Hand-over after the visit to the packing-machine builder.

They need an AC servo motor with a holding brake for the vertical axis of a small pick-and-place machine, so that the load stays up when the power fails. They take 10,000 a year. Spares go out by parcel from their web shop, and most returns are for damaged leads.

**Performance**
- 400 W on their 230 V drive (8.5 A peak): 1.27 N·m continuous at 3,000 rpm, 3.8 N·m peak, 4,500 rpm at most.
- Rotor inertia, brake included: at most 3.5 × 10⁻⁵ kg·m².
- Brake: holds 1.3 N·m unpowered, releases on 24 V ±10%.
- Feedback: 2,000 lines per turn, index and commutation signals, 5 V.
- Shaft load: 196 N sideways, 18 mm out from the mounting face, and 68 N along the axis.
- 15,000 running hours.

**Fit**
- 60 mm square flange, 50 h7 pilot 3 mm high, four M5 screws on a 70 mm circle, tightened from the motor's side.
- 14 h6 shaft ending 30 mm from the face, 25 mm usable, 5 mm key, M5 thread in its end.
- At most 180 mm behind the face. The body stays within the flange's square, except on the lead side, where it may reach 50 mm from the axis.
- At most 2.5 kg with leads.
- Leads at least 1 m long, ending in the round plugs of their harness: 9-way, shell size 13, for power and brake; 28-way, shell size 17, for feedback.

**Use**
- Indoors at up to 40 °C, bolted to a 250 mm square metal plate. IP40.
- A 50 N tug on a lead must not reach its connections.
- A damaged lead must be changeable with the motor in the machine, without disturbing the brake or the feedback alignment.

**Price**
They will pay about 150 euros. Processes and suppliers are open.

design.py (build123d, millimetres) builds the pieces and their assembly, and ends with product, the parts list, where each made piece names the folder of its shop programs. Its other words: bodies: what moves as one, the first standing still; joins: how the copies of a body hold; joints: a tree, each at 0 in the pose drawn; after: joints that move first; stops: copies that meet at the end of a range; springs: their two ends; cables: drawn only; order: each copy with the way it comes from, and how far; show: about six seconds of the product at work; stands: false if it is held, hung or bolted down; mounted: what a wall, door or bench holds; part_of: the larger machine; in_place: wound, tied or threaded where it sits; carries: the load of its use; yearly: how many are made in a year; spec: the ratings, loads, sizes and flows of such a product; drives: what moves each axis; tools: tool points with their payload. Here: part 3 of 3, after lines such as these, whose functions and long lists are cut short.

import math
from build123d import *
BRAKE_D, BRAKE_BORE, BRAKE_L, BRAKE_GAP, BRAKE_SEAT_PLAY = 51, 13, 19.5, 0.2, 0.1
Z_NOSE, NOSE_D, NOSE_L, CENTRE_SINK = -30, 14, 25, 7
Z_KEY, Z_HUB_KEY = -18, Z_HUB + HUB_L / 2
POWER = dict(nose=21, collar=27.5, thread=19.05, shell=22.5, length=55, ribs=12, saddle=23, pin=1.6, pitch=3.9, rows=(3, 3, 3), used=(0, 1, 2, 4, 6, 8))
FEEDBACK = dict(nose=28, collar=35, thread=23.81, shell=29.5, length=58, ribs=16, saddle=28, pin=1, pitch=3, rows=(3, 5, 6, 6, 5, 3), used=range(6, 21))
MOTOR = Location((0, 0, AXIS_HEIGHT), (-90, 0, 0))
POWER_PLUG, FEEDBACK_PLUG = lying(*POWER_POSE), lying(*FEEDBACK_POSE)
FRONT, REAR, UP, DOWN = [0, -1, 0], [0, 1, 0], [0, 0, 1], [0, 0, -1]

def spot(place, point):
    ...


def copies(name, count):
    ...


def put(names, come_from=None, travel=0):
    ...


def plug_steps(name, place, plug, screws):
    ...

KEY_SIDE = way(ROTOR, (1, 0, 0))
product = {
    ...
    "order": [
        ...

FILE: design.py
        put("@rotor", REAR, 60),
        put("Bore circlip-1", REAR, 150),
        put("@framed stator", REAR, 145),
        put("@lead housing", REAR, 85),  # with the brake lifted through its socket, so that the hub's lead-in finds the disc
        put(copies("Tie screw", 4), FRONT, 120),
        put(["Rear bearing inner-1", "Rear bearing outer-1"], REAR, 35),
        put("Wave washer-1", REAR, 30),
        put("Rear housing-1", REAR, 70),
        put(copies("Housing screw", 4), REAR, 70),
        put("@encoder base", REAR, 25),
        put(copies("Base washer", 2), REAR, 25),
        put(copies("Base screw", 2), REAR, 30),
        put("@code wheel", REAR, 20),
        put("Set screw-1", KEY_SIDE, 30),
        {"group": "encoder board", "steps": [put("Encoder board-1"), put("Photo sensor-1", FRONT, 5), put("Board socket-1", REAR, 5)]},
        put("@encoder board", REAR, 15),
        put(copies("Board screw", 4), REAR, 15),
        put("Board plug-1", UP, 20),
        put("Cover gasket-1", REAR, 25),
        put(copies("Gasket stop", 4), REAR, 25),
        {"group": "cover", "steps": [put("Encoder cover-1"), put("Window bush-1", DOWN, 10)]},  # the board plug has passed endwise through the bush
        put("@cover", REAR, 25),
        put(copies("Cover screw", 4), REAR, 40),
        put(["Phase plug-1", "Brake plug-1"], DOWN, 20),
        *[put(copies(name, 2), DOWN, 15) for name in ("Earth lug", "Earth washer", "Earth screw", "Grommet", "Lead clamp", "Lead hood")],
        put(copies("Hood screw", 4), DOWN, 20),
        *plug_steps("Power", POWER_PLUG, POWER, ["Saddle screw-1", "Saddle screw-2"]),
        *plug_steps("Feedback", FEEDBACK_PLUG, FEEDBACK, ["Saddle screw-3", "Saddle screw-4"]),
        put("Shaft key-1", KEY_SIDE, 15),
    ],
    "show": [
        {"move": {"brake": BRAKE_GAP}, "seconds": 0.4},
        {"move": {"shaft": 90}, "seconds": 0.7},
        {"move": {"shaft": 180}, "seconds": 0.7},
        {"move": {"shaft": 1080}, "seconds": 2, "steady": True},
        {"move": {"shaft": 0}, "seconds": 2},
        {"move": {"brake": 0}, "seconds": 0.4},
    ],
    "carries": [{"on": ["Shaft-1"], "newtons": 196}],
    "stands": False,
    "mounted": ["Front shield-1"],
    "part_of": "servo axis of a machine",
    "spec": {
        "grams": 2200,
        "volts": 230,
        "watts": 400,
        "ip": 40,
        "mates": [["Front shield-1", "PCD 70"], ["Shaft-1", "M5"]],
        "loads": [
            {"on": "Shaft-1", "newtons": 196, "way": DOWN, "at": spot(MOTOR, (0, 0, Z_KEY))},
            {"on": "Shaft-1", "newtons": 68, "way": REAR, "at": spot(MOTOR, (0, 0, Z_NOSE))},
            {"joint": "shaft", "newton_metres": 3.8},
        ],
    },
}
